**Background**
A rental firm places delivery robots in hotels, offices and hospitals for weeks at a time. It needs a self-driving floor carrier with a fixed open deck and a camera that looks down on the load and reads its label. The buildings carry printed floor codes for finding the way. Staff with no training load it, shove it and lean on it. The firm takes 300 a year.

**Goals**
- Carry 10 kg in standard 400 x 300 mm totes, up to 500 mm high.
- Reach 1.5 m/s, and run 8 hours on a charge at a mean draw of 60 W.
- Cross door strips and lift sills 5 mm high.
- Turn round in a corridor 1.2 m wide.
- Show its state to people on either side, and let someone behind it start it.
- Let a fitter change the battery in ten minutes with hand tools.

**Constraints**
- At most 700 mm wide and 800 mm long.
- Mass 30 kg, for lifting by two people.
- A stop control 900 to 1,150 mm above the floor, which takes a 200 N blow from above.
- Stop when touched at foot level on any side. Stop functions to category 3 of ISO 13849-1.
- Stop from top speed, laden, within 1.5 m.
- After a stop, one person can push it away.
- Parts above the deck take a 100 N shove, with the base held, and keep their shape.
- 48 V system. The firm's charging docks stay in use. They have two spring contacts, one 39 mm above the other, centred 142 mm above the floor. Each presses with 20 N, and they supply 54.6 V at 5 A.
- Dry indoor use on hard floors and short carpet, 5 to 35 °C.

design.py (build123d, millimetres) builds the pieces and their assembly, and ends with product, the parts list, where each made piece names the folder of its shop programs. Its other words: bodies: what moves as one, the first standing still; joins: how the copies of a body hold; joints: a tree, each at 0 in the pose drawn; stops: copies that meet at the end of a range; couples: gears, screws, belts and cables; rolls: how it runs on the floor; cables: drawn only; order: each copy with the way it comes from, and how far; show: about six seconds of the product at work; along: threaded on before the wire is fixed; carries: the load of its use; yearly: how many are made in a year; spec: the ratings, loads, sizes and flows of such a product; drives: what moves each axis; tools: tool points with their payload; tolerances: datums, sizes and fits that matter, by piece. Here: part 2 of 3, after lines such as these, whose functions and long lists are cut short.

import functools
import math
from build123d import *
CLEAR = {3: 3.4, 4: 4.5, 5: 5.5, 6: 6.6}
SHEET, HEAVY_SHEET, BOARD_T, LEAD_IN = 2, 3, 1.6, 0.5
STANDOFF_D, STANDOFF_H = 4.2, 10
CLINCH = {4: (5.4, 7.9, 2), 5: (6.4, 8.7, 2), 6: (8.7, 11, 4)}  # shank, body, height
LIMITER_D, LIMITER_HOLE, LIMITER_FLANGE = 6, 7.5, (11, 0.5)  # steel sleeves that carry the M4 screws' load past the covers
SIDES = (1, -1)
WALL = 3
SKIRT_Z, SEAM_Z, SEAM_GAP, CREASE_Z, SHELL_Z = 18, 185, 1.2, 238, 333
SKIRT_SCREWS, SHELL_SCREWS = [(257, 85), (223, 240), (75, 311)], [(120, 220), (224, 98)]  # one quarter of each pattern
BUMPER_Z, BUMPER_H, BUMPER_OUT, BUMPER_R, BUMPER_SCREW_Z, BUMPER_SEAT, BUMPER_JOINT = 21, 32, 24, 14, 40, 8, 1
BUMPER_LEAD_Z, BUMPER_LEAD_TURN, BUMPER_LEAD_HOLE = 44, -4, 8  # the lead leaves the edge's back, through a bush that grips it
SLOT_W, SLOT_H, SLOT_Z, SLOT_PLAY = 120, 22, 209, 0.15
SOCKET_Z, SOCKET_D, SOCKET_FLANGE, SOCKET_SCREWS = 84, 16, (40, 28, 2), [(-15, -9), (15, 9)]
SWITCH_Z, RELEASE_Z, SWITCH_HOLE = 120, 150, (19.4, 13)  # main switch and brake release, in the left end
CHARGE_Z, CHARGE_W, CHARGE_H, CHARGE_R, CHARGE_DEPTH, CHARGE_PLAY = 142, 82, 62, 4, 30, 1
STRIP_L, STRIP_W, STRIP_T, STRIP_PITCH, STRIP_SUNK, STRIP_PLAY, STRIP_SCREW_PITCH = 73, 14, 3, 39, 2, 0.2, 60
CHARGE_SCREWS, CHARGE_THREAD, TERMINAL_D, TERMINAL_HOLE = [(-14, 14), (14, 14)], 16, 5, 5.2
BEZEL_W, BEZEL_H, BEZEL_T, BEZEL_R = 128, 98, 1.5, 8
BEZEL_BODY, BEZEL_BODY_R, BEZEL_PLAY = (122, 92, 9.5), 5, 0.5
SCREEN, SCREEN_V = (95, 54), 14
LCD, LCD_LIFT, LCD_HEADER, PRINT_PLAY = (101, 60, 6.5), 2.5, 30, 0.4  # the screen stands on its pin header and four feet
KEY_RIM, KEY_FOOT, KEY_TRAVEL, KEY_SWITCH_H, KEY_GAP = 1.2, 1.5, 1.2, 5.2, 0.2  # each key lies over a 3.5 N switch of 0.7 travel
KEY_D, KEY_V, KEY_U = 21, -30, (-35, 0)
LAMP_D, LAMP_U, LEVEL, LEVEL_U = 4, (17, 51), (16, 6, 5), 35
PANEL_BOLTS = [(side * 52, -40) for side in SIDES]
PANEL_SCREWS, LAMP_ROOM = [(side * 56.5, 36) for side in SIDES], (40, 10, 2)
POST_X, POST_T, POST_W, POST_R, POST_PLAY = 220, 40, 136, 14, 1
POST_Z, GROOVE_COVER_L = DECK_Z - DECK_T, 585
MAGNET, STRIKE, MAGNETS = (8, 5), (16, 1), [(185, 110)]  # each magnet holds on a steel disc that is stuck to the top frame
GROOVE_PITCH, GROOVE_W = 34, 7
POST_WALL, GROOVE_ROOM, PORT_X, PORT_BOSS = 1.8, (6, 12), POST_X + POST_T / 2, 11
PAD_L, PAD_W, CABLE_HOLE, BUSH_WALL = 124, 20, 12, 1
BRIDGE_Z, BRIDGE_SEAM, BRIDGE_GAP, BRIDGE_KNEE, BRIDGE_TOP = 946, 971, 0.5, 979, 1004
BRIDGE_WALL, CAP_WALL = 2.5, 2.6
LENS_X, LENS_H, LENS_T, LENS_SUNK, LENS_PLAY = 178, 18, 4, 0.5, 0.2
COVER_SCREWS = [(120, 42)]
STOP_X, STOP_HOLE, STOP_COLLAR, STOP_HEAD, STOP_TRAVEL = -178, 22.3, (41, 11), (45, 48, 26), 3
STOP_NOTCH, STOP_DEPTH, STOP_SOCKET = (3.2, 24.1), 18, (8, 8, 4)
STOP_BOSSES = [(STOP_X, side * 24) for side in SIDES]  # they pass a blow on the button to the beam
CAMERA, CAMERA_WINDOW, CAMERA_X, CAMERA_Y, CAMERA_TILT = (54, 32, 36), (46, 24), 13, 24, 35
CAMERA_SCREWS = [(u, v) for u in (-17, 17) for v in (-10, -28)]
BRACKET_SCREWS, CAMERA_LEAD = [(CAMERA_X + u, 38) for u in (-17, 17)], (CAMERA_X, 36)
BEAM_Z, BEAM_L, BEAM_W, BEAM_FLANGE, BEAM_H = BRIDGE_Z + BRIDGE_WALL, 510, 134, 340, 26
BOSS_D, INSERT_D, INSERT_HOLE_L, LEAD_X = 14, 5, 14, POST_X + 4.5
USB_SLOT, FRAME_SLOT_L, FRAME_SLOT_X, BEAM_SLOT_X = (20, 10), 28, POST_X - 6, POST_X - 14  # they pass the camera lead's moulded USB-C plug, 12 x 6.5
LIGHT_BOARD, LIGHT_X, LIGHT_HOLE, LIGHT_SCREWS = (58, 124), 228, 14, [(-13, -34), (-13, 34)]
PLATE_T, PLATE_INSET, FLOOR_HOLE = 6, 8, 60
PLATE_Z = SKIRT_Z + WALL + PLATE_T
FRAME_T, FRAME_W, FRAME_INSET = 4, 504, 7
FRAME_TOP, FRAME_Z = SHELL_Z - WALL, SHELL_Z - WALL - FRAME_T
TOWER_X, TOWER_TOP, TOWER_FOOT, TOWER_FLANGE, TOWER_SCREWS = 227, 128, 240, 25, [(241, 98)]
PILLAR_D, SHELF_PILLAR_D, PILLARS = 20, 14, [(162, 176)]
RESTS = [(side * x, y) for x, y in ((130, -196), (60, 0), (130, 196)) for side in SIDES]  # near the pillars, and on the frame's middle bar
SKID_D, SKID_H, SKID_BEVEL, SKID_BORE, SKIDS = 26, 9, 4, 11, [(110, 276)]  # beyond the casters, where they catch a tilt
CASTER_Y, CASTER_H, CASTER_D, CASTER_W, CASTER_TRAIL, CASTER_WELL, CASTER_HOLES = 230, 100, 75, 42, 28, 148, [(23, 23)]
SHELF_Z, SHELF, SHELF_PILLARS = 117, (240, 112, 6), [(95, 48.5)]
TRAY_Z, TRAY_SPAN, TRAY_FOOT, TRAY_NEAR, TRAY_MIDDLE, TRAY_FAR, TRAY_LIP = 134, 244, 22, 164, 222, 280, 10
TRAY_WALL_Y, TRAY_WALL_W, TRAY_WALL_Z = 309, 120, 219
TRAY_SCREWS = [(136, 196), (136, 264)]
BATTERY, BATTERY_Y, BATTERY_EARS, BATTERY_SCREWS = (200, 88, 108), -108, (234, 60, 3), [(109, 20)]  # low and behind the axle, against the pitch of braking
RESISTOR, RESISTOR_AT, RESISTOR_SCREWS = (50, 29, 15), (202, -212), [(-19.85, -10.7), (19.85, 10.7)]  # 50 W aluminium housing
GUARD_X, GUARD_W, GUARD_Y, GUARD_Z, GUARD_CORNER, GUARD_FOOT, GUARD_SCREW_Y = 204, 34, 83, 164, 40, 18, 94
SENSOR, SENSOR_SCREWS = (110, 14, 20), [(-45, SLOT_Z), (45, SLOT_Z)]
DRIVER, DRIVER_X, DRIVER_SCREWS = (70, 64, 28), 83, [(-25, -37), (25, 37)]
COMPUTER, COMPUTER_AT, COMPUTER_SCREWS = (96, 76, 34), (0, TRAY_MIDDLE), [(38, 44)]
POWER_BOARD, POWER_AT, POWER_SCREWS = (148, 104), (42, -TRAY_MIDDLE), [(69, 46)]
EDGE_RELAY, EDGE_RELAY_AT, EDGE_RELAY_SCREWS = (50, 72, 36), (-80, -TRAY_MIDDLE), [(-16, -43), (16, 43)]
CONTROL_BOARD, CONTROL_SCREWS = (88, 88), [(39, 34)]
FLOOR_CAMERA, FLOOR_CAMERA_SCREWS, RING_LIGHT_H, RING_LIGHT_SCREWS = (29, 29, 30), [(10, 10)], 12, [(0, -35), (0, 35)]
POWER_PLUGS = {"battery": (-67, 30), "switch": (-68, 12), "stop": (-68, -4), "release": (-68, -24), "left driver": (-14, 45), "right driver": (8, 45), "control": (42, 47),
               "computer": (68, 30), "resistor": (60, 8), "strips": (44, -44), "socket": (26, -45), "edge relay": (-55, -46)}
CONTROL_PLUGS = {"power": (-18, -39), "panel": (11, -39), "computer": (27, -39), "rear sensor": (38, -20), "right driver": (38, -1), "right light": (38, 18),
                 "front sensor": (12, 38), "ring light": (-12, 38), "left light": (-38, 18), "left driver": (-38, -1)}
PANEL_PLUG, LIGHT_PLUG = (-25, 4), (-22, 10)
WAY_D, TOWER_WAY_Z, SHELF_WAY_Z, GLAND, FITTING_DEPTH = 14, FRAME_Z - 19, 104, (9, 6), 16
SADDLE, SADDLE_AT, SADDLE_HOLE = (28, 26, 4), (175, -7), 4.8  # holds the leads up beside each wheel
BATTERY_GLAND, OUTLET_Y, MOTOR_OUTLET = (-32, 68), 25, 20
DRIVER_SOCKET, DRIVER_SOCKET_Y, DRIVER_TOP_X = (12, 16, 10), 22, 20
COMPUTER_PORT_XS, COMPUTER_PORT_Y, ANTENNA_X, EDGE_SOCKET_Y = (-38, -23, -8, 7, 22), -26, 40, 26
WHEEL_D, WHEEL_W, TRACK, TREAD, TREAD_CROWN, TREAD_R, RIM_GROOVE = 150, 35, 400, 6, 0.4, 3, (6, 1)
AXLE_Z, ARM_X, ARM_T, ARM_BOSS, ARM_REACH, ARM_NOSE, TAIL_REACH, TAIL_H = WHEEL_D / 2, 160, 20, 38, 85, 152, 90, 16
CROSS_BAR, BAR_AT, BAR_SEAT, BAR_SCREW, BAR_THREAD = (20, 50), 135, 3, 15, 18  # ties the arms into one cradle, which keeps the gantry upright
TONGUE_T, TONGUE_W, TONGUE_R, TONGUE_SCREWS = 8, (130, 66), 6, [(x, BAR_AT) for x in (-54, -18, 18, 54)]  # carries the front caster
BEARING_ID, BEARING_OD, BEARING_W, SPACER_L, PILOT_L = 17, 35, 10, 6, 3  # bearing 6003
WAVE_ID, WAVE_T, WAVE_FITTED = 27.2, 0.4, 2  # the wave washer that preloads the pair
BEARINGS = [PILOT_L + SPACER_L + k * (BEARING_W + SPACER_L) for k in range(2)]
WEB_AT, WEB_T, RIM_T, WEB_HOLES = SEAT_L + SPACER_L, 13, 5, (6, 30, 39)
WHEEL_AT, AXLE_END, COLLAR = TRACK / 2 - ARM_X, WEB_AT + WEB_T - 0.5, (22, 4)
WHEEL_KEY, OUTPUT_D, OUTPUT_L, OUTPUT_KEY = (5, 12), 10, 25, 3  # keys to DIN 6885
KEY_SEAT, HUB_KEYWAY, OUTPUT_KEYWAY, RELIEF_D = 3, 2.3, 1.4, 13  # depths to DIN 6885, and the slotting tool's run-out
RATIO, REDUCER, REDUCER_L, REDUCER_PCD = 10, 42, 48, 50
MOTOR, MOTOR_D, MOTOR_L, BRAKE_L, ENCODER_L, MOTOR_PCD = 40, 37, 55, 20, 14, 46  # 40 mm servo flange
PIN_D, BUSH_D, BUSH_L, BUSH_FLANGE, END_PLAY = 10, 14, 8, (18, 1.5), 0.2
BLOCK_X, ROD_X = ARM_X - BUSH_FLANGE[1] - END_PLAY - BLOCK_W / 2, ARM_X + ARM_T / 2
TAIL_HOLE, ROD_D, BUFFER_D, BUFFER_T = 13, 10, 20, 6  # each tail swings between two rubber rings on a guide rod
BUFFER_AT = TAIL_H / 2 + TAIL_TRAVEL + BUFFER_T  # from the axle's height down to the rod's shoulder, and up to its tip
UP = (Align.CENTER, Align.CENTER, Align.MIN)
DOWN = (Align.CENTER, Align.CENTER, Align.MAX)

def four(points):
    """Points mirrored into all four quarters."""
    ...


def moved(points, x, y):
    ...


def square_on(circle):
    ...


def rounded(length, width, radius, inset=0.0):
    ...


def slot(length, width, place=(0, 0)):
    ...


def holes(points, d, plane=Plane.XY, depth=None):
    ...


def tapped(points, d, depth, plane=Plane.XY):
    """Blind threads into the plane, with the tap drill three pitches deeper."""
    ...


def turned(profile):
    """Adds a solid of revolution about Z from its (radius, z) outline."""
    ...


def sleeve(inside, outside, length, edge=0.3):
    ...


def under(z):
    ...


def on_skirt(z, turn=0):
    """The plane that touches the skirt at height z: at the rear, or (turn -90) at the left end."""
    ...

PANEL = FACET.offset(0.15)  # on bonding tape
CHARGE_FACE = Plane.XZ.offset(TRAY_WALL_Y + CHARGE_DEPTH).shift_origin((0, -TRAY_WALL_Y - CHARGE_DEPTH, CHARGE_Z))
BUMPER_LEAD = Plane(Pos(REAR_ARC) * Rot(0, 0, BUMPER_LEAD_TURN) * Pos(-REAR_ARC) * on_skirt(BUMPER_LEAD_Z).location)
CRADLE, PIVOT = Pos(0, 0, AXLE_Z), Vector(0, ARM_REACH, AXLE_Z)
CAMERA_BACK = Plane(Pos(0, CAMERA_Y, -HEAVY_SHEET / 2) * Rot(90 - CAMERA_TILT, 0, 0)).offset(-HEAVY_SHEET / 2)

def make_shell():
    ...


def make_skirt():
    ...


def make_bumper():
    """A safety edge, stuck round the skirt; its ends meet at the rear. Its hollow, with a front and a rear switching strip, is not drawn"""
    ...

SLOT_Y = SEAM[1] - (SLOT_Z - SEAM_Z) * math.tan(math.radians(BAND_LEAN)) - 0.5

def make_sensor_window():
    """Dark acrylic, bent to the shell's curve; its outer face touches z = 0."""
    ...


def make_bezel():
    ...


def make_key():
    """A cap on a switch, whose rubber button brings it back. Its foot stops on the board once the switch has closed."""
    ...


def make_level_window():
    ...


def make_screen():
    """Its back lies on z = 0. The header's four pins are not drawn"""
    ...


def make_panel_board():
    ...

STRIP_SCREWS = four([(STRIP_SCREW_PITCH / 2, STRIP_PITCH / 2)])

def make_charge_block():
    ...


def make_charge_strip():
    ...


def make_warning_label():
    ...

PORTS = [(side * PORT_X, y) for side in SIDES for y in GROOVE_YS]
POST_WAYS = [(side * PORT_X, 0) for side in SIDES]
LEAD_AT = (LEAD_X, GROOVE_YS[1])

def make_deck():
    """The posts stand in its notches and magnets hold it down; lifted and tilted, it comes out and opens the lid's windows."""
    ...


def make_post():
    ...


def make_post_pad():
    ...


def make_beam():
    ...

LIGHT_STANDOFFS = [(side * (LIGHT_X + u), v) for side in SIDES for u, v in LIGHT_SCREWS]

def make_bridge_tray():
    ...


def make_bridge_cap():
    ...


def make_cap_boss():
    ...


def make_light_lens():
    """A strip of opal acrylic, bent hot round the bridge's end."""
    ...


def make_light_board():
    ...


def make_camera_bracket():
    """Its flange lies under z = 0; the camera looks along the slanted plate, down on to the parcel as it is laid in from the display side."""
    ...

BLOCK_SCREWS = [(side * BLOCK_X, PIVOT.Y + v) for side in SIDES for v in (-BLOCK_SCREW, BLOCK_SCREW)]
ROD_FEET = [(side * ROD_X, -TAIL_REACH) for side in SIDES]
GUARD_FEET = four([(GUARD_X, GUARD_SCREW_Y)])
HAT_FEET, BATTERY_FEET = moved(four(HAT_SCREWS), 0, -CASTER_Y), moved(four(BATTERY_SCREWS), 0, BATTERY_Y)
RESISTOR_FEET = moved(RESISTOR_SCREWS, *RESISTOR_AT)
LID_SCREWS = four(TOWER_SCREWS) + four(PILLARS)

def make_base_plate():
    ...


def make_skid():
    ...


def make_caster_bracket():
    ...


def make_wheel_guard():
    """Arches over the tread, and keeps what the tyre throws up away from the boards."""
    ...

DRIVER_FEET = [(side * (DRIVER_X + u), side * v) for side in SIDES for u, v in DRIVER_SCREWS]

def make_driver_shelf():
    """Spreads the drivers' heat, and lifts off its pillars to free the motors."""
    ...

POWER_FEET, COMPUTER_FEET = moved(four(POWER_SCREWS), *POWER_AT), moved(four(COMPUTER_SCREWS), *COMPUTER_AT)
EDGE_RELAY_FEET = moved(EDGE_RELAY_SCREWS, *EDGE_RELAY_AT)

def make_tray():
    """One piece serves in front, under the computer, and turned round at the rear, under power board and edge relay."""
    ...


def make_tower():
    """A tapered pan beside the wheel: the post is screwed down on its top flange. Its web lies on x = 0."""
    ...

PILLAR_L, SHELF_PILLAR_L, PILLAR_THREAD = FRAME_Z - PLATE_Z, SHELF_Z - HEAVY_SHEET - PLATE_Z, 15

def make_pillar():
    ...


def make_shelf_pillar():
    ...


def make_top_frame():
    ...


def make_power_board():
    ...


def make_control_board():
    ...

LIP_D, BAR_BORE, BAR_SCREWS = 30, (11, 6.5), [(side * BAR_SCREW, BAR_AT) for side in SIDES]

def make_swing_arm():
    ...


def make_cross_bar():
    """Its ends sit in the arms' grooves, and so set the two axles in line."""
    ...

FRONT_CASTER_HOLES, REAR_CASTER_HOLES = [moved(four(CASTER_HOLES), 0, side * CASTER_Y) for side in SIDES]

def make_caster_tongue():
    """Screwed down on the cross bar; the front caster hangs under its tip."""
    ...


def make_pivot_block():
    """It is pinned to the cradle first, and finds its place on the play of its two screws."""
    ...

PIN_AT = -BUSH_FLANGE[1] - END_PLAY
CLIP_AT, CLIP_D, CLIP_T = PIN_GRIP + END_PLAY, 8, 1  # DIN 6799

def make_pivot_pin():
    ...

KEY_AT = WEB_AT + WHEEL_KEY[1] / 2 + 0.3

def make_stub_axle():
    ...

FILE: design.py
def make_inner_spacer():
    with BuildPart() as spacer:
        turned(sleeve(BEARING_ID + 0.1, COLLAR[0], SPACER_L))
    return spacer.part


OUTER_SPACER_L = SPACER_L - WAVE_FITTED


def make_outer_spacer():
    """Backs the wave washer against the reducer's pilot. No spacer lies between the outer rings, so the wheel's screw cannot load the balls."""
    with BuildPart() as spacer:
        turned(sleeve(LIP_D, BEARING_OD - 0.1, OUTER_SPACER_L))
    return spacer.part


RIM_R, RIM_FROM, RIM_TO = WHEEL_D / 2 - TREAD, WHEEL_AT - WHEEL_W / 2, WHEEL_AT + WHEEL_W / 2
HUB_BORE = BEARING_ID + 0.02
RIM_SEAT = [(RIM_R, RIM_FROM), *[(RIM_R - deep * RIM_GROOVE[1], WHEEL_AT + side * RIM_GROOVE[0] / 2) for deep, side in ((0, -1), (1, -1), (1, 1), (0, 1))], (RIM_R, RIM_TO)]


def make_wheel_hub():
    """The tyre is keyed by the groove in the rim and by a knurl beside it."""
    dish, bore, web_end = RIM_R - RIM_T, HUB_BORE / 2, WEB_AT + WEB_T
    with BuildPart() as hub:
        rim = [(dish, WEB_AT), (dish, RIM_FROM), *RIM_SEAT, (dish, RIM_TO), (dish, web_end)]
        turned([(bore, WEB_AT + LEAD_IN), (bore + LEAD_IN, WEB_AT), *rim, (bore, web_end)])
        with PolarLocations(WEB_HOLES[2], WEB_HOLES[0]):
            Hole(WEB_HOLES[1] / 2)
        Box(BEARING_ID / 2 + HUB_KEYWAY, WHEEL_KEY[0], 4 * RIM_TO, align=(Align.MIN, Align.CENTER, Align.CENTER), mode=Mode.SUBTRACT)
    return hub.part


def make_tyre():
    """Polyurethane, moulded on to the rim; its tread is crowned."""
    r = WHEEL_D / 2
    with BuildPart() as tyre:
        with BuildSketch(Plane.XZ) as section:
            Polygon((r - TREAD_CROWN, RIM_FROM), (r, WHEEL_AT), (r - TREAD_CROWN, RIM_TO), *RIM_SEAT[::-1], align=None)
            fillet(section.vertices().group_by(Axis.X)[-2], TREAD_R)
        revolve(axis=Axis.Z)
    return tyre.part


def make_wheel_washer():
    with BuildPart() as washer:
        Cylinder(13, HEAVY_SHEET, align=UP)
        holes([(0, 0)], CLEAR[6])
    return washer.part


ROD_SHOULDER, ROD_L = [AXLE_Z - PLATE_Z + side * BUFFER_AT for side in (-1, 1)]


def make_guide_rod():
    """It stands on the base plate; its shoulder carries the buffer, and a washer on its tip the bump stop."""
    foot, stem = BUFFER_D / 2, ROD_D / 2
    with BuildPart() as rod:
        turned([(0, 0), (foot - LEAD_IN, 0), (foot, LEAD_IN), (foot, ROD_SHOULDER), (stem, ROD_SHOULDER), (stem, ROD_L - LEAD_IN), (stem - LEAD_IN, ROD_L), (0, ROD_L)])
        for end in (under(0), Plane.XY.offset(ROD_L)):
            tapped([(0, 0)], 6, PILLAR_THREAD, end)
    return rod.part


def make_buffer():
    with BuildPart() as buffer:
        Cylinder(BUFFER_D / 2, BUFFER_T, align=UP)
        holes([(0, 0)], ROD_D - 0.3)  # stretched on to the rod
    return buffer.part


# ---------------------------------------------------------------- Bought units
def make_reducer_housing():
    """Its mounting face lies on z = 0, the motor's on z = -REDUCER_L."""
    with BuildPart() as housing:
        Cylinder(REDUCER / 2 - 0.5, REDUCER_L, align=DOWN)
        extrude(rounded(REDUCER, REDUCER, 3), amount=-14)
        extrude(Pos(0, 0, -REDUCER_L) * rounded(REDUCER, REDUCER, 3), amount=14)
        Cylinder(BEARING_OD / 2 - 0.01, PILOT_L, align=UP)
        with Locations((0, 0, -4)):
            Cylinder(15, REDUCER_L, align=DOWN, mode=Mode.SUBTRACT)
        holes([(0, 0)], OUTPUT_D + 0.1)
        holes(square_on(REDUCER_PCD), 4, depth=12)
        holes(square_on(MOTOR_PCD), 4, under(-REDUCER_L), 10)
    return housing.part


def make_reducer_output():
    with BuildPart() as carrier:
        turned([(0, -20), (14.5, -20), (14.5, -4.2), (OUTPUT_D / 2 - 0.01, -4.2), (OUTPUT_D / 2 - 0.01, OUTPUT_L), (0, OUTPUT_L)])
        with Locations((0, 0, OUTPUT_L - 2)):
            Box(OUTPUT_D / 2 + 1.2, OUTPUT_KEY - 0.02, 16, align=(Align.MIN, Align.CENTER, Align.MAX))
    return carrier.part


def make_reducer_input():
    with BuildPart() as sun:
        turned([(4, 4 - REDUCER_L), (10, 4 - REDUCER_L), (10, -26), (3, -26), (3, -20.5), (0, -20.5), (0, -27), (4, -27)])
    return sun.part


def make_motor_stator():
    """Its flange lies on z = 0."""
    with BuildPart() as stator:
        extrude(rounded(MOTOR, MOTOR, 2), amount=-5)
        Cylinder(MOTOR_D / 2, MOTOR_L, align=DOWN)
        Cylinder(14.99, 2.5, align=UP)
        with Locations((0, MOTOR_D / 2, MOTOR_OUTLET - MOTOR_L)):
            Box(12, 24, 16, align=DOWN)
        with Locations((0, 0, -7)):
            Cylinder(10.4, MOTOR_L - 14, align=DOWN, mode=Mode.SUBTRACT)
        holes([(0, 0)], 8.1)
        holes(square_on(MOTOR_PCD), CLEAR[4])
    return stator.part


def make_motor_rotor():
    with BuildPart() as rotor:
        back = -MOTOR_L - BRAKE_L - 6
        turned([(0, back), (4, back), (4, 7.2 - MOTOR_L), (10, 7.2 - MOTOR_L), (10, -7.2), (4, -7.2), (4, 20), (0, 20)])
    return rotor.part


def make_motor_brake():
    with BuildPart() as brake:
        Cylinder(MOTOR_D / 2, BRAKE_L, align=DOWN)
        holes([(0, 0)], 8.1)
    return brake.part


def make_motor_encoder():
    with BuildPart() as encoder:
        Cylinder(MOTOR_D / 2, ENCODER_L, align=DOWN)
        fillet(encoder.edges().sort_by(Axis.Z)[0], 2)
        with Locations((0, -MOTOR_D / 2, -ENCODER_L / 2)):
            Box(10, 24, 10)
        holes([(0, 0)], 8.1, depth=7)
    return encoder.part


def make_caster_plate():
    """The caster's plate and fork share one origin, on the floor under the swivel."""
    with BuildPart() as plate:
        extrude(Pos(0, 0, CASTER_H) * rounded(60, 60, 6), amount=-3)
        turned([(r, CASTER_H - down) for r, down in ((0, 0), (22, 0), (22, 9), (5, 9), (5, 14), (0, 14))])
        holes(four(CASTER_HOLES), CLEAR[5], Plane.XY.offset(CASTER_H))
    return plate.part


def make_caster_fork():
    axle, race = CASTER_D / 2, CASTER_H - 17
    with BuildPart() as fork:
        turned([(r, CASTER_H - down) for r, down in ((0, 17), (22, 17), (22, 9.05), (5.05, 9.05), (5.05, 14.1), (0, 14.1))])
        with BuildSketch(Plane.YZ):
            Polygon((-20, race), (-CASTER_TRAIL - 11, axle), (-CASTER_TRAIL, axle - 11), (11 - CASTER_TRAIL, axle - 4), (18, race), align=None)
        extrude(amount=3.8, both=True)
        holes([(-CASTER_TRAIL, axle)], 8.1, Plane.YZ)
    return fork.part


def make_caster_wheel():
    r, w = CASTER_D / 2, CASTER_W / 2
    half = [(4, 4), (r - 2, 4), (r, 6), (r, w - 2), (r - 2, w), (0, w)]
    with BuildPart() as wheel:
        turned([*half, *[(u, -v) for u, v in half[::-1]]])
    return wheel.part


def make_battery():
    with BuildPart() as battery:
        Box(*BATTERY, align=UP)
        fillet(battery.edges(), 3)
        extrude(rounded(*BATTERY_EARS[:2], 5), amount=BATTERY_EARS[2])
        holes(four(BATTERY_SCREWS), CLEAR[5])
        with Locations(Plane.YZ.offset(-BATTERY[0] / 2)), Locations(BATTERY_GLAND):
            Cylinder(GLAND[0] / 2 + 2, GLAND[1], align=DOWN)
    return battery.part


def make_brake_resistor():
    length, width, height = RESISTOR
    with BuildPart() as resistor:
        Box(length, width, 2, align=UP)
        Box(length, height, height, align=UP)
        with Locations(Plane.YZ.offset(-length / 2)), Locations((0, height / 2)):
            Cylinder(GLAND[0] / 2, GLAND[1], align=DOWN)
        holes(RESISTOR_SCREWS, CLEAR[3])
    return resistor.part


def make_motor_driver():
    """Motor and encoder plug into its +X end, supply and bus into its top."""
    with BuildPart() as driver:
        Box(DRIVER[0], DRIVER[1] + 20, 3, align=UP)
        Box(*DRIVER, align=UP)
        with Locations((DRIVER[0] / 2, 0, DRIVER[2] / 2)), GridLocations(0, 2 * DRIVER_SOCKET_Y, 1, 2):
            Box(*DRIVER_SOCKET)
        with Locations((0, 0, DRIVER[2])), GridLocations(2 * DRIVER_TOP_X, 0, 2, 1):
            Box(16, 10, 12)
        holes(DRIVER_SCREWS, CLEAR[4])
    return driver.part


def make_computer():
    with BuildPart() as computer:
        Box(COMPUTER[0], COMPUTER[1] + 22, 2, align=UP)
        Box(*COMPUTER, align=UP)
        with Locations((0, 12, COMPUTER[2])), GridLocations(8, 0, 11, 1):
            Box(5, 44, 12, mode=Mode.SUBTRACT)
        with Locations(*[(u, COMPUTER_PORT_Y, COMPUTER[2]) for u in COMPUTER_PORT_XS]):
            Box(11, 9, 10)
        holes(four(COMPUTER_SCREWS), CLEAR[4])
    return computer.part


def make_edge_relay():
    """The safety edge plugs into one socket on its top, the power board into the other."""
    with BuildPart() as relay:
        Box(EDGE_RELAY[0], EDGE_RELAY[1] + 26, 2, align=UP)
        Box(*EDGE_RELAY, align=UP)
        with Locations((0, 0, EDGE_RELAY[2])), GridLocations(0, 2 * EDGE_SOCKET_Y, 1, 2):
            Box(22, 9, 10)
        holes(EDGE_RELAY_SCREWS, CLEAR[4])
    return relay.part


def make_antenna():
    with BuildPart() as antenna:
        turned([(0, 0), (4.5, 0), (4.5, 14), (3.5, 48), (2, 50), (0, 50)])
    return antenna.part


def make_obstacle_sensor():
    """Its back lies on z = 0."""
    with BuildPart() as sensor:
        extrude(rounded(*SENSOR[:2], 2), amount=SENSOR[2])
        Cylinder(GLAND[0] / 2, GLAND[1], align=DOWN)
        holes([(u, 0) for u in (-30, 0, 30)], 9, Plane.XY.offset(SENSOR[2]), 1)
        holes(moved(SENSOR_SCREWS, 0, -SLOT_Z), 4, depth=10)
    return sensor.part


def make_floor_camera():
    with BuildPart() as camera:
        Box(*FLOOR_CAMERA, align=DOWN)
        Cylinder(9, 48, align=DOWN)
        holes([(0, 0)], 13, under(-48), 1.5)
        holes(four(FLOOR_CAMERA_SCREWS), 3, depth=6)
    return camera.part


def make_ring_light():
    with BuildPart() as light:
        turned([(FLOOR_HOLE / 2, 0), (40, 0), (40, 4), (31, 4), (31, RING_LIGHT_H), (18, RING_LIGHT_H), (18, 9)])
        holes(RING_LIGHT_SCREWS, CLEAR[3])
    return light.part


def make_bridge_camera():
    """Its screwed face lies on z = 0 and hangs from y = 0; it looks through the window in its lower end."""
    middle = -3 - CAMERA[2] / 2
    with BuildPart() as camera:
        with Locations((0, middle)):
            Box(CAMERA[0], CAMERA[2], CAMERA[1], align=DOWN)
        fillet(camera.edges().filter_by(Axis.Z), 1.5)
        extrude(Plane.XZ.offset(CAMERA[2] / 2 - middle) * Pos(0, -CAMERA[1] / 2) * rounded(*CAMERA_WINDOW, 2), amount=-0.5, mode=Mode.SUBTRACT)
        holes(CAMERA_SCREWS, 3, depth=6)
    return camera.part


STOP_STEM = STOP_COLLAR[1] + 7


def make_stop_button_body():
    """The short pattern, with both contacts inside its neck and their socket at its side."""
    collar, high = STOP_COLLAR[0] / 2, STOP_COLLAR[1]
    with BuildPart() as body:
        turned([(0, -STOP_DEPTH), (10, -STOP_DEPTH), (10, -12), (11, -12), (11, 0), (collar, 0), (collar, high), (18, high), (18, STOP_STEM), (0, STOP_STEM)])
        Box(STOP_NOTCH[1] - STOP_HOLE / 2 - 0.2, STOP_NOTCH[0] - 0.2, 2, align=(Align.MIN, Align.CENTER, Align.MAX))
        with Locations((-10, 0, 3 - STOP_DEPTH)):
            Box(*STOP_SOCKET, mode=Mode.SUBTRACT)
    return body.part


def make_stop_button_head():
    (low, high, height), rim = STOP_HEAD, STOP_COLLAR[1] + STOP_TRAVEL + 0.2
    with BuildPart() as head:
        crown = [(high / 2, height - 2), (high / 2 - 1.5, height), (14, height + 2), (0, height + 2.5)]
        turned([(0, STOP_STEM + STOP_TRAVEL), (18.05, STOP_STEM + STOP_TRAVEL), (18.05, rim), (low / 2, rim), *crown])
    return head.part


def make_stop_button_nut():
    with BuildPart() as nut:
        with BuildSketch():
            RegularPolygon(15, 8)
            Circle(11, mode=Mode.SUBTRACT)
        extrude(amount=-4)
    return nut.part


def make_service_socket():
    with BuildPart() as socket:
        extrude(rounded(*SOCKET_FLANGE[:2], 3), amount=SOCKET_FLANGE[2])
        Cylinder(SOCKET_D / 2, FITTING_DEPTH, align=DOWN)
        Cylinder(SOCKET_D / 2, 4, align=UP)
        holes([(0, 0)], 11, Plane.XY.offset(4), 3)
        holes(SOCKET_SCREWS, CLEAR[3])
    return socket.part


def make_rocker_switch():
    with BuildPart() as switch:
        Box(22, 16, 2, align=UP)
        Box(16, 10, 5, align=UP)
        extrude(rounded(SWITCH_HOLE[0] - 0.3, SWITCH_HOLE[1] - 0.5, 1.6), amount=-FITTING_DEPTH)
        with BuildSketch(Plane.XZ):
            for side in SIDES:
                Polygon(*[(side * u, v) for u, v in ((9, -WALL - 0.15), (10.2, -WALL - 0.15), (9.5, -10), (9, -10))][::side], align=None)
        extrude(amount=3, both=True)
    return switch.part


# ---------------------------------------------------------------- Standard parts
def screw(head, d, length, key):
    """A screw from its head's outline, with a hexagon socket."""
    top = max(z for _, z in head)
    with BuildPart() as part:
        turned([(0, -length), (d / 2, -length), *head, (0, top)])
        with BuildSketch(Plane.XY.offset(top)):
            RegularPolygon(key / 2, 6, major_radius=False)
        extrude(amount=-0.35 * d, mode=Mode.SUBTRACT)
    return part.part


def make_button_screw(d, length):  # ISO 7380
    r, h, key = {3: (2.85, 1.65, 2), 4: (3.8, 2.2, 2.5), 5: (4.75, 2.75, 3), 6: (5.25, 3.3, 4)}[d]
    return screw([(d / 2, 0), (r, 0), (r, 0.15 * h), (0.85 * r, 0.55 * h), (0.5 * r, h)], d, length, key)


def make_cap_screw(d, length):  # ISO 4762
    r, key = {4: (3.5, 3), 6: (5, 5)}[d]
    return screw([(d / 2, 0), (r, 0), (r, 0.9 * d), (0.9 * r, d)], d, length, key)


def make_countersunk_screw(d, length):  # ISO 10642
    return screw([(d / 2, -0.62 * d), (1.12 * d, 0)], d, length, 2)


def make_tapping_screw(d, length):
    return screw([(d / 2, 0), (0.95 * d, 0), (0.95 * d, 1.4), (0.6 * d, 2.4)], d, length, 1.8)


NUTS, WASHER = {3: (5.5, 2.4, 4), 4: (7, 3.2, 5)}, (3.2, 7, 0.5)  # across flats, height, height with the nylon ring; ISO 7089 M3


def make_nut(d):  # ISO 4032
    flats, height, _ = NUTS[d]
    with BuildPart() as nut:
        with BuildSketch():
            RegularPolygon(flats / 2, 6, major_radius=False)
            Circle(d / 2, mode=Mode.SUBTRACT)
        extrude(amount=height)
    return nut.part


def make_lock_nut(d):  # ISO 10511
    flats, height, top = NUTS[d]
    with BuildPart() as nut:
        add(make_nut(d))
        turned([(d / 2, height), (0.47 * flats, height), (0.47 * flats, top - 0.4), (0.4 * flats, top), (d / 2, top)])
    return nut.part


def ring(inside, outside, start, end):
    with BuildPart() as part:
        turned([(inside / 2, start), (outside / 2, start), (outside / 2, end), (inside / 2, end)])
    return part.part


def make_clinch_nut(d):
    shank, body, height = CLINCH[d]
    with BuildPart() as nut:
        turned([(d / 2, -0.9), (shank / 2, -0.9), (shank / 2, 0), (body / 2, 0), (body / 2, height), (d / 2, height)])
    return nut.part


def make_limiter(wall):
    """Its flange lies on z = 0."""
    (flange, t), bore = LIMITER_FLANGE, CLEAR[4] / 2
    with BuildPart() as limiter:
        turned([(bore, -wall), (LIMITER_D / 2, -wall), (LIMITER_D / 2, 0), (flange / 2, 0), (flange / 2, t), (bore, t)])
    return limiter.part


def make_pivot_bush():
    (flange, t), bore = BUSH_FLANGE, PIN_D / 2 + 0.01
    with BuildPart() as bush:
        turned([(bore, -t), (flange / 2, -t), (flange / 2, 0), (BUSH_D / 2 + 0.02, 0), (BUSH_D / 2 + 0.02, BUSH_L), (bore, BUSH_L)])
    return bush.part


def make_pivot_clip():
    with BuildPart() as clip:
        with BuildSketch():
            Circle(CLIP_D)
            Circle(CLIP_D / 2, mode=Mode.SUBTRACT)
            Polygon((0, -3.3), (CLIP_D, -2.5), (CLIP_D, 2.5), (0, 3.3), align=None, mode=Mode.SUBTRACT)
        extrude(amount=CLIP_T)
    return clip.part


def make_wave_washer():
    """Three waves. It is drawn 0.1 into the pieces on both sides, which it presses."""
    swing, width = (WAVE_FITTED - WAVE_T) / 2 + 0.1, (BEARING_OD - 0.4 - WAVE_ID) / 2
    with BuildSketch(Plane.XZ) as section:
        with Locations(((WAVE_ID + width) / 2, WAVE_FITTED / 2)):
            Rectangle(width, WAVE_T)
    with BuildPart() as washer:
        for start in range(0, 360, 120):
            loft([Rot(0, 0, a) * Pos(0, 0, swing * math.cos(math.radians(3 * a))) * section.sketch.face() for a in range(start, start + 121, 10)])
    return washer.part


def make_wheel_key():
    with BuildPart() as key:
        with BuildSketch(Plane.YZ):
            SlotOverall(WHEEL_KEY[1], WHEEL_KEY[0], rotation=90)
        extrude(amount=-WHEEL_KEY[0])
    return key.part


def make_grommet():
    """Its groove takes a sheet that lies on z = 0; it is pushed in by its tapered lip."""
    bore, neck, t = WAY_D / 2 - 2, WAY_D / 2, HEAVY_SHEET
    with BuildPart() as grommet:
        turned([(bore, -2), (neck + 2, -2), (neck + 2, 0), (neck, 0), (neck, t), (neck + 0.7, t), (neck - 0.5, t + 2.5), (bore, t + 2.5)])
    return grommet.part


def make_post_bush():
    """Its flange lies on z = 0; its neck grips the first sheet, and its sleeve passes the others."""
    neck, length = CABLE_HOLE / 2, POST_Z - FRAME_Z + HEAVY_SHEET
    bore, sleeve_r, flange = neck - BUSH_WALL, neck - 0.4, neck + 1
    with BuildPart() as bush:
        turned([(bore, -length), (sleeve_r, -length), (sleeve_r, -SHEET), (neck, 0.2 - SHEET), (neck, 0), (flange, 0), (flange, 1.2), (bore, 1.2)])
    return bush.part


def make_bumper_bush():
    """Its flange lies on z = 0, inside the skirt; its bore grips the lead."""
    neck, bore = BUMPER_LEAD_HOLE / 2, 2
    with BuildPart() as bush:
        turned([(bore, 0.2 - WALL), (neck, 0.2 - WALL), (neck, 0), (neck + 1.5, 0), (neck + 1.5, 2), (bore, 2)])
    return bush.part


def make_slot_bush(slot_l, length):
    """The same as the post bush, for a slot."""
    def outline(grow):
        return slot(slot_l + 2 * grow, USB_SLOT[1] + 2 * grow)

    with BuildPart() as bush:
        extrude(outline(1), amount=1.2)
        extrude(outline(0), amount=-SHEET)
        extrude(outline(-0.4), amount=-length)
        extrude(outline(-BUSH_WALL), amount=length, both=True, mode=Mode.SUBTRACT)
    return bush.part


def make_wire_saddle():
    """It hangs from z = 0, by a barb through the top frame."""
    (width, drop, t), stem = SADDLE, SADDLE_HOLE / 2 - 0.1
    with BuildPart() as saddle:
        with BuildSketch(Plane.YZ):
            with Locations((0, -drop / 2 - 1.5)):
                RectangleRounded(width + 3, drop + 3, 3.5)
                RectangleRounded(width, drop, 2, mode=Mode.SUBTRACT)
        extrude(amount=t / 2, both=True)
        turned([(0, -1), (stem, -1), (stem, FRAME_T + 0.05), (stem + 0.6, FRAME_T + 0.05), (1, FRAME_T + 3), (0, FRAME_T + 3)])
    return saddle.part


def make_groove_cover():
    """Keeps the camera's lead in its groove; its face lies on x = 0."""
    w, lip = GROOVE_W / 2, POST_WALL + 0.05
    half = [(0, w - 0.05), (lip, w - 0.05), (lip, w + 0.5), (lip + 1.5, w - 0.3), (lip + 1.5, w - 1), (1, w - 1)]
    with BuildPart() as cover:
        with BuildSketch():
            Polygon(*[(x, -y) for x, y in half], *half[::-1], align=None)
        extrude(amount=GROOVE_COVER_L, dir=(0, 0, 1))
    return cover.part


def make_deck_magnet():
    with BuildPart() as magnet:
        Cylinder(MAGNET[0] / 2, MAGNET[1], align=UP)
    return magnet.part


def make_magnet_strike():
    with BuildPart() as strike:
        Cylinder(STRIKE[0] / 2, STRIKE[1], align=UP)
    return strike.part


def make_deck_rest():
    with BuildPart() as rest:
        Cone(8.4, 10, 6, align=DOWN)
    return rest.part


# ---------------------------------------------------------------- Assembly
def at(points, z, plane=Plane.XY):
    """Places at the points, z along the plane's normal, looking along that normal."""
    return [plane.location * Pos(u, v, z) for u, v in points]


def below(points, z, plane=Plane.XY):
    """The same places, looking the other way."""
    return [place * Rot(180, 0, 0) for place in at(points, z, plane)]


ARMS = [CRADLE * Pos(side * ARM_X, 0, 0) * Rot(0, side * 90, 0) for side in SIDES]  # right, left
HALVES = [Rot(0, 0, 0), Rot(0, 0, 180)]  # right and left, or front and rear
CASTERS = [Pos(0, side * CASTER_Y, 0) for side in SIDES]
TRAY_WALLS = [Plane(half * Rot(0, 0, 180) * Plane.XZ.offset(TRAY_WALL_Y).location) for half in HALVES]
BEAM_TOP, LIGHT_Z = BEAM_Z + HEAVY_SHEET, BEAM_Z + STANDOFF_H
SHELF_UNDER, TERMINAL_AT = SHELF_Z - HEAVY_SHEET, -CHARGE_DEPTH - WASHER[2]
POWER_Z, CONTROL_Z = TRAY_Z - SHEET + STANDOFF_H, SHELF_UNDER + STANDOFF_H
CAMERA_PLACE = Plane(Pos(CAMERA_X, 0, BRIDGE_Z) * CAMERA_BACK.location)
SOCKET_PLACE, BUMPER_SCREW_PLACE = on_skirt(SOCKET_Z), on_skirt(BUMPER_SCREW_Z)
ONE = [(0, 0)]


def on_arms(z, points=ONE, turn=Rot(0, 0, 0)):
    return [arm * Pos(u, v, z) * turn for arm in ARMS for u, v in points]


def copies(places, piece):
    return [place * piece for place in places]


if __name__ == "__main__":
    OVER = Rot(180, 0, 0)
    m3x6, m4x8, m4x10, m4x16, m5x10, m6x16 = [make_button_screw(*s) for s in ((3, 6), (4, 8), (4, 10), (4, 16), (5, 10), (6, 16))]
    washer, buffer, rocker = make_wheel_washer(), make_buffer(), make_rocker_switch()
    standoff, key, nut3, clinch4, limiter = ring(3, STANDOFF_D, 0, STANDOFF_H), make_key(), make_lock_nut(3), make_clinch_nut(4), make_limiter(WALL)
    assembly = Compound(children=[
        Pos(0, 0, PLATE_Z) * make_base_plate(),  # Base plate-1
        make_skirt(),  # Skirt-1
        *copies(below(four(SKIRT_SCREWS), SKIRT_Z), limiter),  # Skirt sleeve
        *copies(below(four(SKIRT_SCREWS), SKIRT_Z - LIMITER_FLANGE[1]), m4x10),  # Skirt screw
        make_bumper(),  # Bumper-1
        *copies(at(ONE, BUMPER_SEAT - 0.2, BUMPER_SCREW_PLACE), m4x16),  # Bumper screw
        *copies(below(ONE, -WALL, BUMPER_SCREW_PLACE), make_lock_nut(4)),  # Bumper nut
        *copies(below(ONE, -WALL - 0.05, BUMPER_LEAD), make_bumper_bush()),  # Bumper bush
        SOCKET_PLACE * make_service_socket(),  # Service socket-1
        *copies(at(SOCKET_SCREWS, SOCKET_FLANGE[2], SOCKET_PLACE), make_button_screw(3, 10)),  # Socket screw
        *copies(below(SOCKET_SCREWS, -WALL - 0.45, SOCKET_PLACE), nut3),  # Socket nut
        on_skirt(SWITCH_Z, -90) * rocker,  # Main switch-1
        on_skirt(RELEASE_Z, -90) * rocker,  # Brake release switch-1
        *copies(at(four(SKIDS), PLATE_Z - PLATE_T - SKID_H), make_skid()),  # Skid
        *copies(below(four(SKIDS), PLATE_Z - PLATE_T - SKID_H / 2), m5x10),  # Skid screw with thread lock
        Pos(0, -CASTER_Y, PLATE_Z) * make_caster_bracket(),  # Caster bracket-1
        *copies(at(REAR_CASTER_HOLES, CASTER_H + HEAVY_SHEET), make_clinch_nut(5)),  # Caster nut
        *copies(CASTERS, make_caster_plate()),  # Caster plate
        *copies(CASTERS, make_caster_fork()),  # Caster fork
        *copies([caster * Pos(0, -CASTER_TRAIL, CASTER_D / 2) * Rot(0, 90, 0) for caster in CASTERS], make_caster_wheel()),  # Caster wheel
        *copies(below(FRONT_CASTER_HOLES + REAR_CASTER_HOLES, CASTER_H - 3), m5x10),  # Caster screw with thread lock
        *copies(at(HAT_FEET, PLATE_Z + HEAVY_SHEET), m5x10),  # Bracket screw with thread lock
        *copies(at([(side * BLOCK_X, PIVOT.Y) for side in SIDES], PLATE_Z), make_pivot_block()),  # Pivot block
        *copies(below(BLOCK_SCREWS, PLATE_Z - PLATE_T), m6x16),  # Block screw with thread lock
        *copies(on_arms(ARM_T - PIN_AT, [(0, ARM_REACH)], OVER), make_pivot_pin()),  # Pivot pin
        *copies([Pos(side * (ARM_X + ARM_T - PIN_AT - CLIP_AT - CLIP_T * (side > 0)), PIVOT.Y, PIVOT.Z) * Rot(0, 90, 0) for side in SIDES], make_pivot_clip()),  # Pivot clip
        *copies(ARMS, make_swing_arm()),  # Swing arm
        CRADLE * Pos(0, BAR_AT, 0) * make_cross_bar(),  # Cross bar-1
        Pos(0, 0, CASTER_H) * make_caster_tongue(),  # Caster tongue-1
        *copies(at(TONGUE_SCREWS, CASTER_H + TONGUE_T), make_cap_screw(6, 20)),  # Tongue screw with thread lock

        *copies(on_arms(ARM_T - BAR_BORE[1], BAR_SCREWS), make_cap_screw(6, 25)),  # Bar screw with thread lock
        *copies([arm * Pos(0, ARM_REACH, z) * turn for arm in ARMS for z, turn in ((0, Rot(0, 0, 0)), (ARM_T, OVER))], make_pivot_bush()),  # Pivot bush
        *copies([arm * Pos(0, 0, z) for arm in ARMS for z in BEARINGS], ring(23.2, BEARING_OD, 0, BEARING_W)),  # Bearing outer ring
        *copies([arm * Pos(0, 0, z) for arm in ARMS for z in BEARINGS], ring(BEARING_ID, 22.8, 0, BEARING_W)),  # Bearing inner ring
        *copies(on_arms(PILOT_L), make_outer_spacer()),  # Outer spacer
        *copies(on_arms(BEARINGS[0] - WAVE_FITTED), make_wave_washer()),  # Wave washer
        *copies([arm * Pos(0, 0, z + BEARING_W) for arm in ARMS for z in BEARINGS], make_inner_spacer()),  # Inner spacer
        *copies(ARMS, make_stub_axle()),  # Stub axle
        *copies(on_arms(KEY_AT, [(KEY_SEAT - BEARING_ID / 2, 0)]), make_wheel_key()),  # Wheel key
        *copies(on_arms(0, turn=HALVES[1]), make_wheel_hub()),  # Wheel hub
        *copies(ARMS, make_tyre()),  # Tyre
        *copies(on_arms(WEB_AT + WEB_T), washer),  # Wheel washer
        *copies(on_arms(WEB_AT + WEB_T + HEAVY_SHEET), m6x16),  # Wheel screw with thread lock
        *copies(ARMS, make_reducer_housing()),  # Reducer housing
        *copies(ARMS, make_reducer_output()),  # Reducer output
        *copies(ARMS, make_reducer_input()),  # Reducer input
        *copies(on_arms(ARM_T, square_on(REDUCER_PCD)), make_cap_screw(4, 30)),  # Reducer screw with thread lock
        *copies(on_arms(-REDUCER_L), make_motor_stator()),  # Motor stator
        *copies(on_arms(-REDUCER_L), make_motor_rotor()),  # Motor rotor
        *copies(on_arms(-REDUCER_L - MOTOR_L), make_motor_brake()),  # Motor brake
        *copies(on_arms(-REDUCER_L - MOTOR_L - BRAKE_L), make_motor_encoder()),  # Motor encoder
        *copies(on_arms(-REDUCER_L - 5, square_on(MOTOR_PCD), OVER), make_cap_screw(4, 12)),  # Motor screw with thread lock
        *copies(at(ROD_FEET, PLATE_Z), make_guide_rod()),  # Guide rod
        *copies(below(ROD_FEET, PLATE_Z - PLATE_T), m6x16),  # Rod screw with thread lock
        *copies(at(ROD_FEET, AXLE_Z - BUFFER_AT), buffer),  # Buffer
        *copies(below(ROD_FEET, AXLE_Z + BUFFER_AT), buffer),  # Bump stop
        *copies(at(ROD_FEET, AXLE_Z + BUFFER_AT), washer),  # Stop washer
        *copies(at(ROD_FEET, AXLE_Z + BUFFER_AT + HEAVY_SHEET), m6x16),  # Cap screw with thread lock
        *copies(at([(side * GUARD_X, 0) for side in SIDES], PLATE_Z), make_wheel_guard()),  # Wheel guard
        *copies(at(GUARD_FEET, PLATE_Z + SHEET), m5x10),  # Guard screw with thread lock
        Pos(*RESISTOR_AT, PLATE_Z) * make_brake_resistor(),  # Brake resistor-1
        *copies(at(RESISTOR_FEET, PLATE_Z + 2), make_button_screw(3, 8)),  # Resistor screw
        Pos(0, 0, PLATE_Z) * make_ring_light(),  # Ring light-1
        *copies(at(RING_LIGHT_SCREWS, PLATE_Z + 4), make_button_screw(3, 10)),  # Ring light screw
        *copies(at(four(SHELF_PILLARS), PLATE_Z), make_shelf_pillar()),  # Shelf pillar
        *copies(below(four(SHELF_PILLARS), PLATE_Z - PLATE_T), m6x16),  # Foot screw with thread lock
        Pos(0, 0, SHELF_Z) * make_driver_shelf(),  # Driver shelf-1
        *copies(at(four(SHELF_PILLARS), SHELF_Z), m6x16),  # Shelf screw
        Pos(0, 0, SHELF_UNDER) * make_floor_camera(),  # Floor camera-1
        *copies(at(four(FLOOR_CAMERA_SCREWS), SHELF_Z), make_button_screw(3, 8)),  # Floor camera screw
        *copies(below(DRIVER_FEET, SHELF_UNDER), clinch4),  # Driver nut
        *copies([half * Pos(DRIVER_X, 0, SHELF_Z) for half in HALVES], make_motor_driver()),  # Motor driver
        *copies(at(DRIVER_FEET, SHELF_Z + 3), m4x8),  # Driver screw
        *copies(at(four(CONTROL_SCREWS), SHELF_UNDER), standoff),  # Control standoff
        Pos(0, 0, CONTROL_Z) * make_control_board(),  # Control board-1
        *copies(at(four(CONTROL_SCREWS), CONTROL_Z + BOARD_T), m3x6),  # Control board screw
        *copies([half * Pos(0, 0, PLATE_Z) for half in HALVES], make_tray()),  # Tray
        *copies(at([(side * x, end * y) for end in SIDES for x, y in TRAY_SCREWS for side in SIDES], PLATE_Z + SHEET), m5x10),  # Tray screw with thread lock
        Pos(0, BATTERY_Y, PLATE_Z) * make_battery(),  # Battery-1
        *copies(at(BATTERY_FEET, PLATE_Z + BATTERY_EARS[2]), m5x10),  # Battery screw with thread lock
        *copies([wall * Pos(0, SLOT_Z) for wall in TRAY_WALLS], make_obstacle_sensor()),  # Obstacle sensor
        *copies([place for wall in TRAY_WALLS for place in below(SENSOR_SCREWS, -SHEET, wall)], m4x10),  # Sensor screw
        CHARGE_FACE * make_charge_block(),  # Charge block-1
        *copies(below(CHARGE_SCREWS, -CHARGE_DEPTH - SHEET, CHARGE_FACE), m4x16),  # Charge block screw
        *copies(at([(0, side * STRIP_PITCH / 2) for side in SIDES], STRIP_T - STRIP_SUNK, CHARGE_FACE), make_charge_strip()),  # Charge strip
        *copies(at(STRIP_SCREWS, STRIP_T - STRIP_SUNK - 0.04, CHARGE_FACE), make_countersunk_screw(3, 40)),  # Terminal screw
        *copies(at(STRIP_SCREWS, -CHARGE_DEPTH, CHARGE_FACE), ring(WASHER[0], TERMINAL_D, 0, CHARGE_DEPTH - STRIP_SUNK)),  # Terminal sleeve
        *copies(below(STRIP_SCREWS, -CHARGE_DEPTH, CHARGE_FACE), ring(*WASHER[:2], 0, WASHER[2])),  # Terminal washer
        *copies(below(STRIP_SCREWS, TERMINAL_AT, CHARGE_FACE), make_nut(3)),  # Terminal nut
        *copies(below(STRIP_SCREWS, TERMINAL_AT - NUTS[3][1], CHARGE_FACE), nut3),  # Terminal lock nut
        CHARGE_FACE * make_warning_label(),  # Warning label-1
        *copies(at(POWER_FEET, TRAY_Z - SHEET), standoff),  # Power standoff
        Pos(*POWER_AT, POWER_Z) * make_power_board(),  # Power board-1
        *copies(at(POWER_FEET, POWER_Z + BOARD_T), m3x6),  # Power board screw
        Pos(*EDGE_RELAY_AT, TRAY_Z) * make_edge_relay(),  # Edge relay-1
        *copies(below(EDGE_RELAY_FEET, TRAY_Z - SHEET), clinch4),  # Edge relay nut
        *copies(at(EDGE_RELAY_FEET, TRAY_Z + 2), m4x8),  # Edge relay screw
        Pos(*COMPUTER_AT, TRAY_Z) * make_computer(),  # Computer-1
        Pos(*COMPUTER_AT, TRAY_Z) * Pos(ANTENNA_X, COMPUTER_PORT_Y, COMPUTER[2]) * make_antenna(),  # Antenna-1
        *copies(below(COMPUTER_FEET, TRAY_Z - SHEET), clinch4),  # Computer nut
        *copies(at(COMPUTER_FEET, TRAY_Z + 2), m4x8),  # Computer screw
        Pos(0, 0, FRAME_Z) * make_top_frame(),  # Top frame-1
        *copies(below(four(SHELL_SCREWS), FRAME_Z), clinch4),  # Shell nut
        *copies([half * Pos(*SADDLE_AT, FRAME_Z) for half in HALVES], make_wire_saddle()),  # Wire saddle
        *copies(at(four(PILLARS), PLATE_Z), make_pillar()),  # Pillar
        *copies(at(four(PILLARS), FRAME_TOP), m6x16),  # Pillar screw with thread lock
        *copies([half * Pos(TOWER_X, 0, PLATE_Z) for half in HALVES], make_tower()),  # Tower
        *copies(at(four(TOWER_SCREWS), PLATE_Z + HEAVY_SHEET), make_clinch_nut(6)),  # Tower nut
        *copies([half * Pos(TOWER_X, 0, TOWER_WAY_Z) * Rot(0, 90, 0) for half in HALVES], make_grommet()),  # Grommet
        *copies(below(LID_SCREWS, PLATE_Z - PLATE_T), m6x16),  # Lid screw with thread lock
        make_shell(),  # Shell-1
        *copies(at(four(SHELL_SCREWS), SHELL_Z), limiter),  # Shell sleeve
        *copies(at(four(SHELL_SCREWS), SHELL_Z + LIMITER_FLANGE[1]), m4x10),  # Shell screw
        *copies([half * Pos(0, SLOT_Y, SLOT_Z) * Rot(-90, 0, 0) for half in HALVES], make_sensor_window()),  # Sensor window
        PANEL * make_bezel(),  # Bezel-1
        PANEL * Pos(0, SCREEN_V, LCD_LIFT - BEZEL_BODY[2]) * make_screen(),  # Screen-1
        PANEL * Pos(KEY_U[0], KEY_V, KEY_TRAVEL - BEZEL_BODY[2]) * key,  # Start key-1
        PANEL * Pos(KEY_U[1], KEY_V, KEY_TRAVEL - BEZEL_BODY[2]) * key,  # Power key-1
        PANEL * Pos(LEVEL_U, KEY_V, BEZEL_T) * make_level_window(),  # Level window-1
        PANEL * Pos(0, 0, -BEZEL_BODY[2] - BOARD_T) * make_panel_board(),  # Panel board-1
        *copies(below(PANEL_SCREWS, -BEZEL_BODY[2] - BOARD_T, PANEL), make_tapping_screw(2.9, 8)),  # Panel screw
        *copies(at(PANEL_BOLTS, BEZEL_T, PANEL), make_button_screw(3, 20)),  # Panel bolt
        *copies(below(PANEL_BOLTS, -BEZEL_BODY[2] - BOARD_T, PANEL), nut3),  # Panel nut
        *copies(at(POST_WAYS, FRAME_TOP), make_post_pad()),  # Post pad
        Pos(0, 0, POST_Z) * make_deck(),  # Deck-1
        *copies(at(RESTS, POST_Z), make_deck_rest()),  # Deck rest
        *copies(at(four(MAGNETS), POST_Z - MAGNET[1]), make_deck_magnet()),  # Deck magnet
        *copies(at(four(MAGNETS), FRAME_TOP), make_magnet_strike()),  # Magnet strike
        *copies([half * Pos(POST_X, 0, POST_Z) for half in HALVES], make_post()),  # Post
        *copies(below(PORTS, FRAME_Z - HEAVY_SHEET), make_cap_screw(6, 25)),  # Post screw with thread lock
        Pos(POST_X, LEAD_AT[1], POST_Z) * make_groove_cover(),  # Groove cover-1
        make_bridge_tray(),  # Bridge tray-1
        Pos(0, 0, BEAM_Z) * make_beam(),  # Beam-1
        *copies(at(PORTS, BEAM_TOP), m6x16),  # Beam screw with thread lock
        *copies(at(POST_WAYS, POST_Z) + at(POST_WAYS, BEAM_TOP), make_post_bush()),  # Post bush
        Pos(FRAME_SLOT_X, LEAD_AT[1], FRAME_TOP) * make_slot_bush(FRAME_SLOT_L, FRAME_T),  # Lead bush-1
        Pos(*CAMERA_LEAD, BEAM_TOP) * make_slot_bush(USB_SLOT[0], BEAM_TOP - BRIDGE_Z + HEAVY_SHEET),  # Camera bush-1
        Pos(CAMERA_X, 0, BRIDGE_Z) * make_camera_bracket(),  # Camera bracket-1
        *copies(below(BRACKET_SCREWS, BRIDGE_Z - HEAVY_SHEET), clinch4),  # Camera bracket nut
        *copies(at(BRACKET_SCREWS, BRIDGE_Z), ring(CLEAR[4], LIMITER_D, 0, BRIDGE_WALL)),  # Camera bracket sleeve
        *copies(at(BRACKET_SCREWS, BEAM_TOP), make_button_screw(4, 12)),  # Camera bracket screw
        CAMERA_PLACE * make_bridge_camera(),  # Bridge camera-1
        *copies(at(CAMERA_SCREWS, HEAVY_SHEET, CAMERA_PLACE), make_button_screw(3, 8)),  # Bridge camera screw
        *copies(at(LIGHT_STANDOFFS, BEAM_Z), standoff),  # Light standoff
        *copies([half * Pos(LIGHT_X, 0, LIGHT_Z) for half in HALVES], make_light_board()),  # Light board
        *copies(at(LIGHT_STANDOFFS, LIGHT_Z + BOARD_T), m3x6),  # Light board screw
        *copies([half * Pos(0, 0, BRIDGE_SEAM - LENS_H) for half in HALVES], make_light_lens()),  # Light lens
        make_bridge_cap(),  # Bridge cap-1
        *copies(at(four(COVER_SCREWS) + STOP_BOSSES, BEAM_TOP), make_cap_boss()),  # Cap boss
        *copies(below(four(COVER_SCREWS), BEAM_TOP), ring(4, INSERT_D, -8, 0)),  # Boss insert
        *copies(below(four(COVER_SCREWS), BRIDGE_Z), make_limiter(BRIDGE_WALL)),  # Cover sleeve
        *copies(below(four(COVER_SCREWS), BRIDGE_Z - LIMITER_FLANGE[1]), make_cap_screw(4, 16)),  # Cover screw
        Pos(STOP_X, 0, BRIDGE_TOP) * make_stop_button_body(),  # Stop button body-1
        Pos(STOP_X, 0, BRIDGE_TOP) * make_stop_button_head(),  # Stop button head-1
        Pos(STOP_X, 0, BRIDGE_TOP - CAP_WALL) * make_stop_button_nut(),  # Stop button nut-1
    ])


# ---------------------------------------------------------------- Harness
def lead(d, *corners):
    """A cable on the chassis that follows the corners, bent at each with a radius of 3.3 diameters."""
    path = [Vector(*corner) for corner in corners]
    ways = [(b - a).normalized() for a, b in zip(path, path[1:])]
    points = [(path[0], ways[0])]
    for corner, u, v in zip(path[1:], ways, ways[1:]):
        half = math.radians(u.get_angle(v)) / 2
        back, rise = 3.3 * d * math.tan(half), 3.3 * d * (1 / math.cos(half) - 1)
        points += [(corner - u * back, u), (corner + (v - u).normalized() * rise, (u + v).normalized()), (corner + v * back, v)]
    return cable(d, [("chassis", point, way) for point, way in [*points, (path[-1], ways[-1])]])


def cable(d, points):
    return {"d": d, "finish": "black rubber", "through": [[body, [round(v, 2) for v in point], [round(v, 3) for v in way]] for body, point, way in points]}


def arch(start, z, end):
    """Corners from one upright plug to another, level at z."""
    return out_of(start, z) + into(end, z)


def out_of(plug, z):
    return [plug, (*plug[:2], z)]


def into(plug, z):
    return [(*plug[:2], z), plug]


def round_battery(x, z):
    """Corners from the rear tray forward to the shelf, beside the way that the battery is lifted out."""
    return [(x, -TRAY_NEAR - 4, z), (x, -SHELF[1] / 2 + 8, z)]


def switch_lead(d, z, plug, level):
    """From a switch in the left end, round the tower to the power board."""
    end = on_skirt(z, -90).offset(-FITTING_DEPTH).origin
    return lead(d, end, (end.X + 4 * d, 0, z), (-256, -135, z), (-200, plug[1], level), *into(plug, level))


def drive_leads(side):
    """Motor and encoder leads leave along the axle and reach their driver in a loop that takes up the cradle's swing."""
    socket, socket_z, leads = DRIVER_X + DRIVER[0] / 2 + DRIVER_SOCKET[0] / 2, DRIVER[2] / 2 + SHELF_Z, []
    for d, x, way in ((5, ARM_X - REDUCER_L - MOTOR_L + MOTOR_OUTLET, 1), (4, ARM_X - REDUCER_L - MOTOR_L - BRAKE_L - 2, -1)):
        out, (_, y, z) = (side, 0, 0), (CRADLE * Pos(0, way * OUTLET_Y, 0)).position
        crown = (side * (socket + (socket_z - AXLE_Z) / 2), way * (OUTLET_Y + 8), (z + socket_z) / 2)
        leads.append(cable(d, [
            ("cradle", (side * x, y, z), out), ("cradle", (side * socket, y, z), out), ("chassis", crown, (0, 0, 1)),
            ("chassis", (side * socket, way * DRIVER_SOCKET_Y, socket_z), (-side, 0, 0)),
        ]))
    return leads


def light_lead(side, plug):
    x, y, z = side * PORT_X, side * 2.2, LIGHT_Z + BOARD_T + 3.5
    return lead(3, *out_of(plug, TOWER_WAY_Z), (side * ARM_X, y, TOWER_WAY_Z), (x, y, TOWER_WAY_Z), (x, y, z), (side * (LIGHT_X + LIGHT_PLUG[0]), side * LIGHT_PLUG[1], z))


POWER = {name: (POWER_AT[0] + u, POWER_AT[1] + v, POWER_Z + BOARD_T) for name, (u, v) in POWER_PLUGS.items()}
CONTROL = {name: (u, v, CONTROL_Z + BOARD_T) for name, (u, v) in CONTROL_PLUGS.items()}
COMPUTER_PORTS = [(COMPUTER_AT[0] + u, COMPUTER_AT[1] + COMPUTER_PORT_Y, TRAY_Z + COMPUTER[2] + 5) for u in COMPUTER_PORT_XS]
BUS_IN, SUPPLY_IN = [{side: (side * (DRIVER_X + u), 0, SHELF_Z + DRIVER[2] + 6) for side in SIDES} for u in (-DRIVER_TOP_X, DRIVER_TOP_X)]
STRIP_PINS = [(POWER["strips"][0] + side * 2, *POWER["strips"][1:]) for side in SIDES]
PANEL_BACK = PANEL.offset(-BEZEL_BODY[2] - BOARD_T)
SOCKET_END_AT, BESIDE_WALL_Y = on_skirt(SOCKET_Z).offset(-FITTING_DEPTH).origin, -296
EDGE_OUT, EDGE_IN = [(EDGE_RELAY_AT[0], EDGE_RELAY_AT[1] + side * EDGE_SOCKET_Y, TRAY_Z + EDGE_RELAY[2] + 5) for side in SIDES]
BATTERY_END = (-BATTERY[0] / 2 - GLAND[1], BATTERY_Y + BATTERY_GLAND[0], PLATE_Z + BATTERY_GLAND[1])
RESISTOR_END = (RESISTOR_AT[0] - RESISTOR[0] / 2 - GLAND[1], RESISTOR_AT[1], PLATE_Z + RESISTOR[2] / 2)
SENSOR_Y, STOP_LEAD_Z, SHELF_WAY_Y, CAMERA_TOP = TRAY_WALL_Y - GLAND[1], BRIDGE_TOP - STOP_DEPTH + 3, SHELF[1] / 2 + 7, BRIDGE_Z - 13.6
UPPER_TERMINAL, LOWER_TERMINAL = [((STRIP_SCREW_PITCH + NUTS[3][0]) / 2, 4.5 - TRAY_WALL_Y, CHARGE_Z + side * STRIP_PITCH / 2) for side in SIDES]
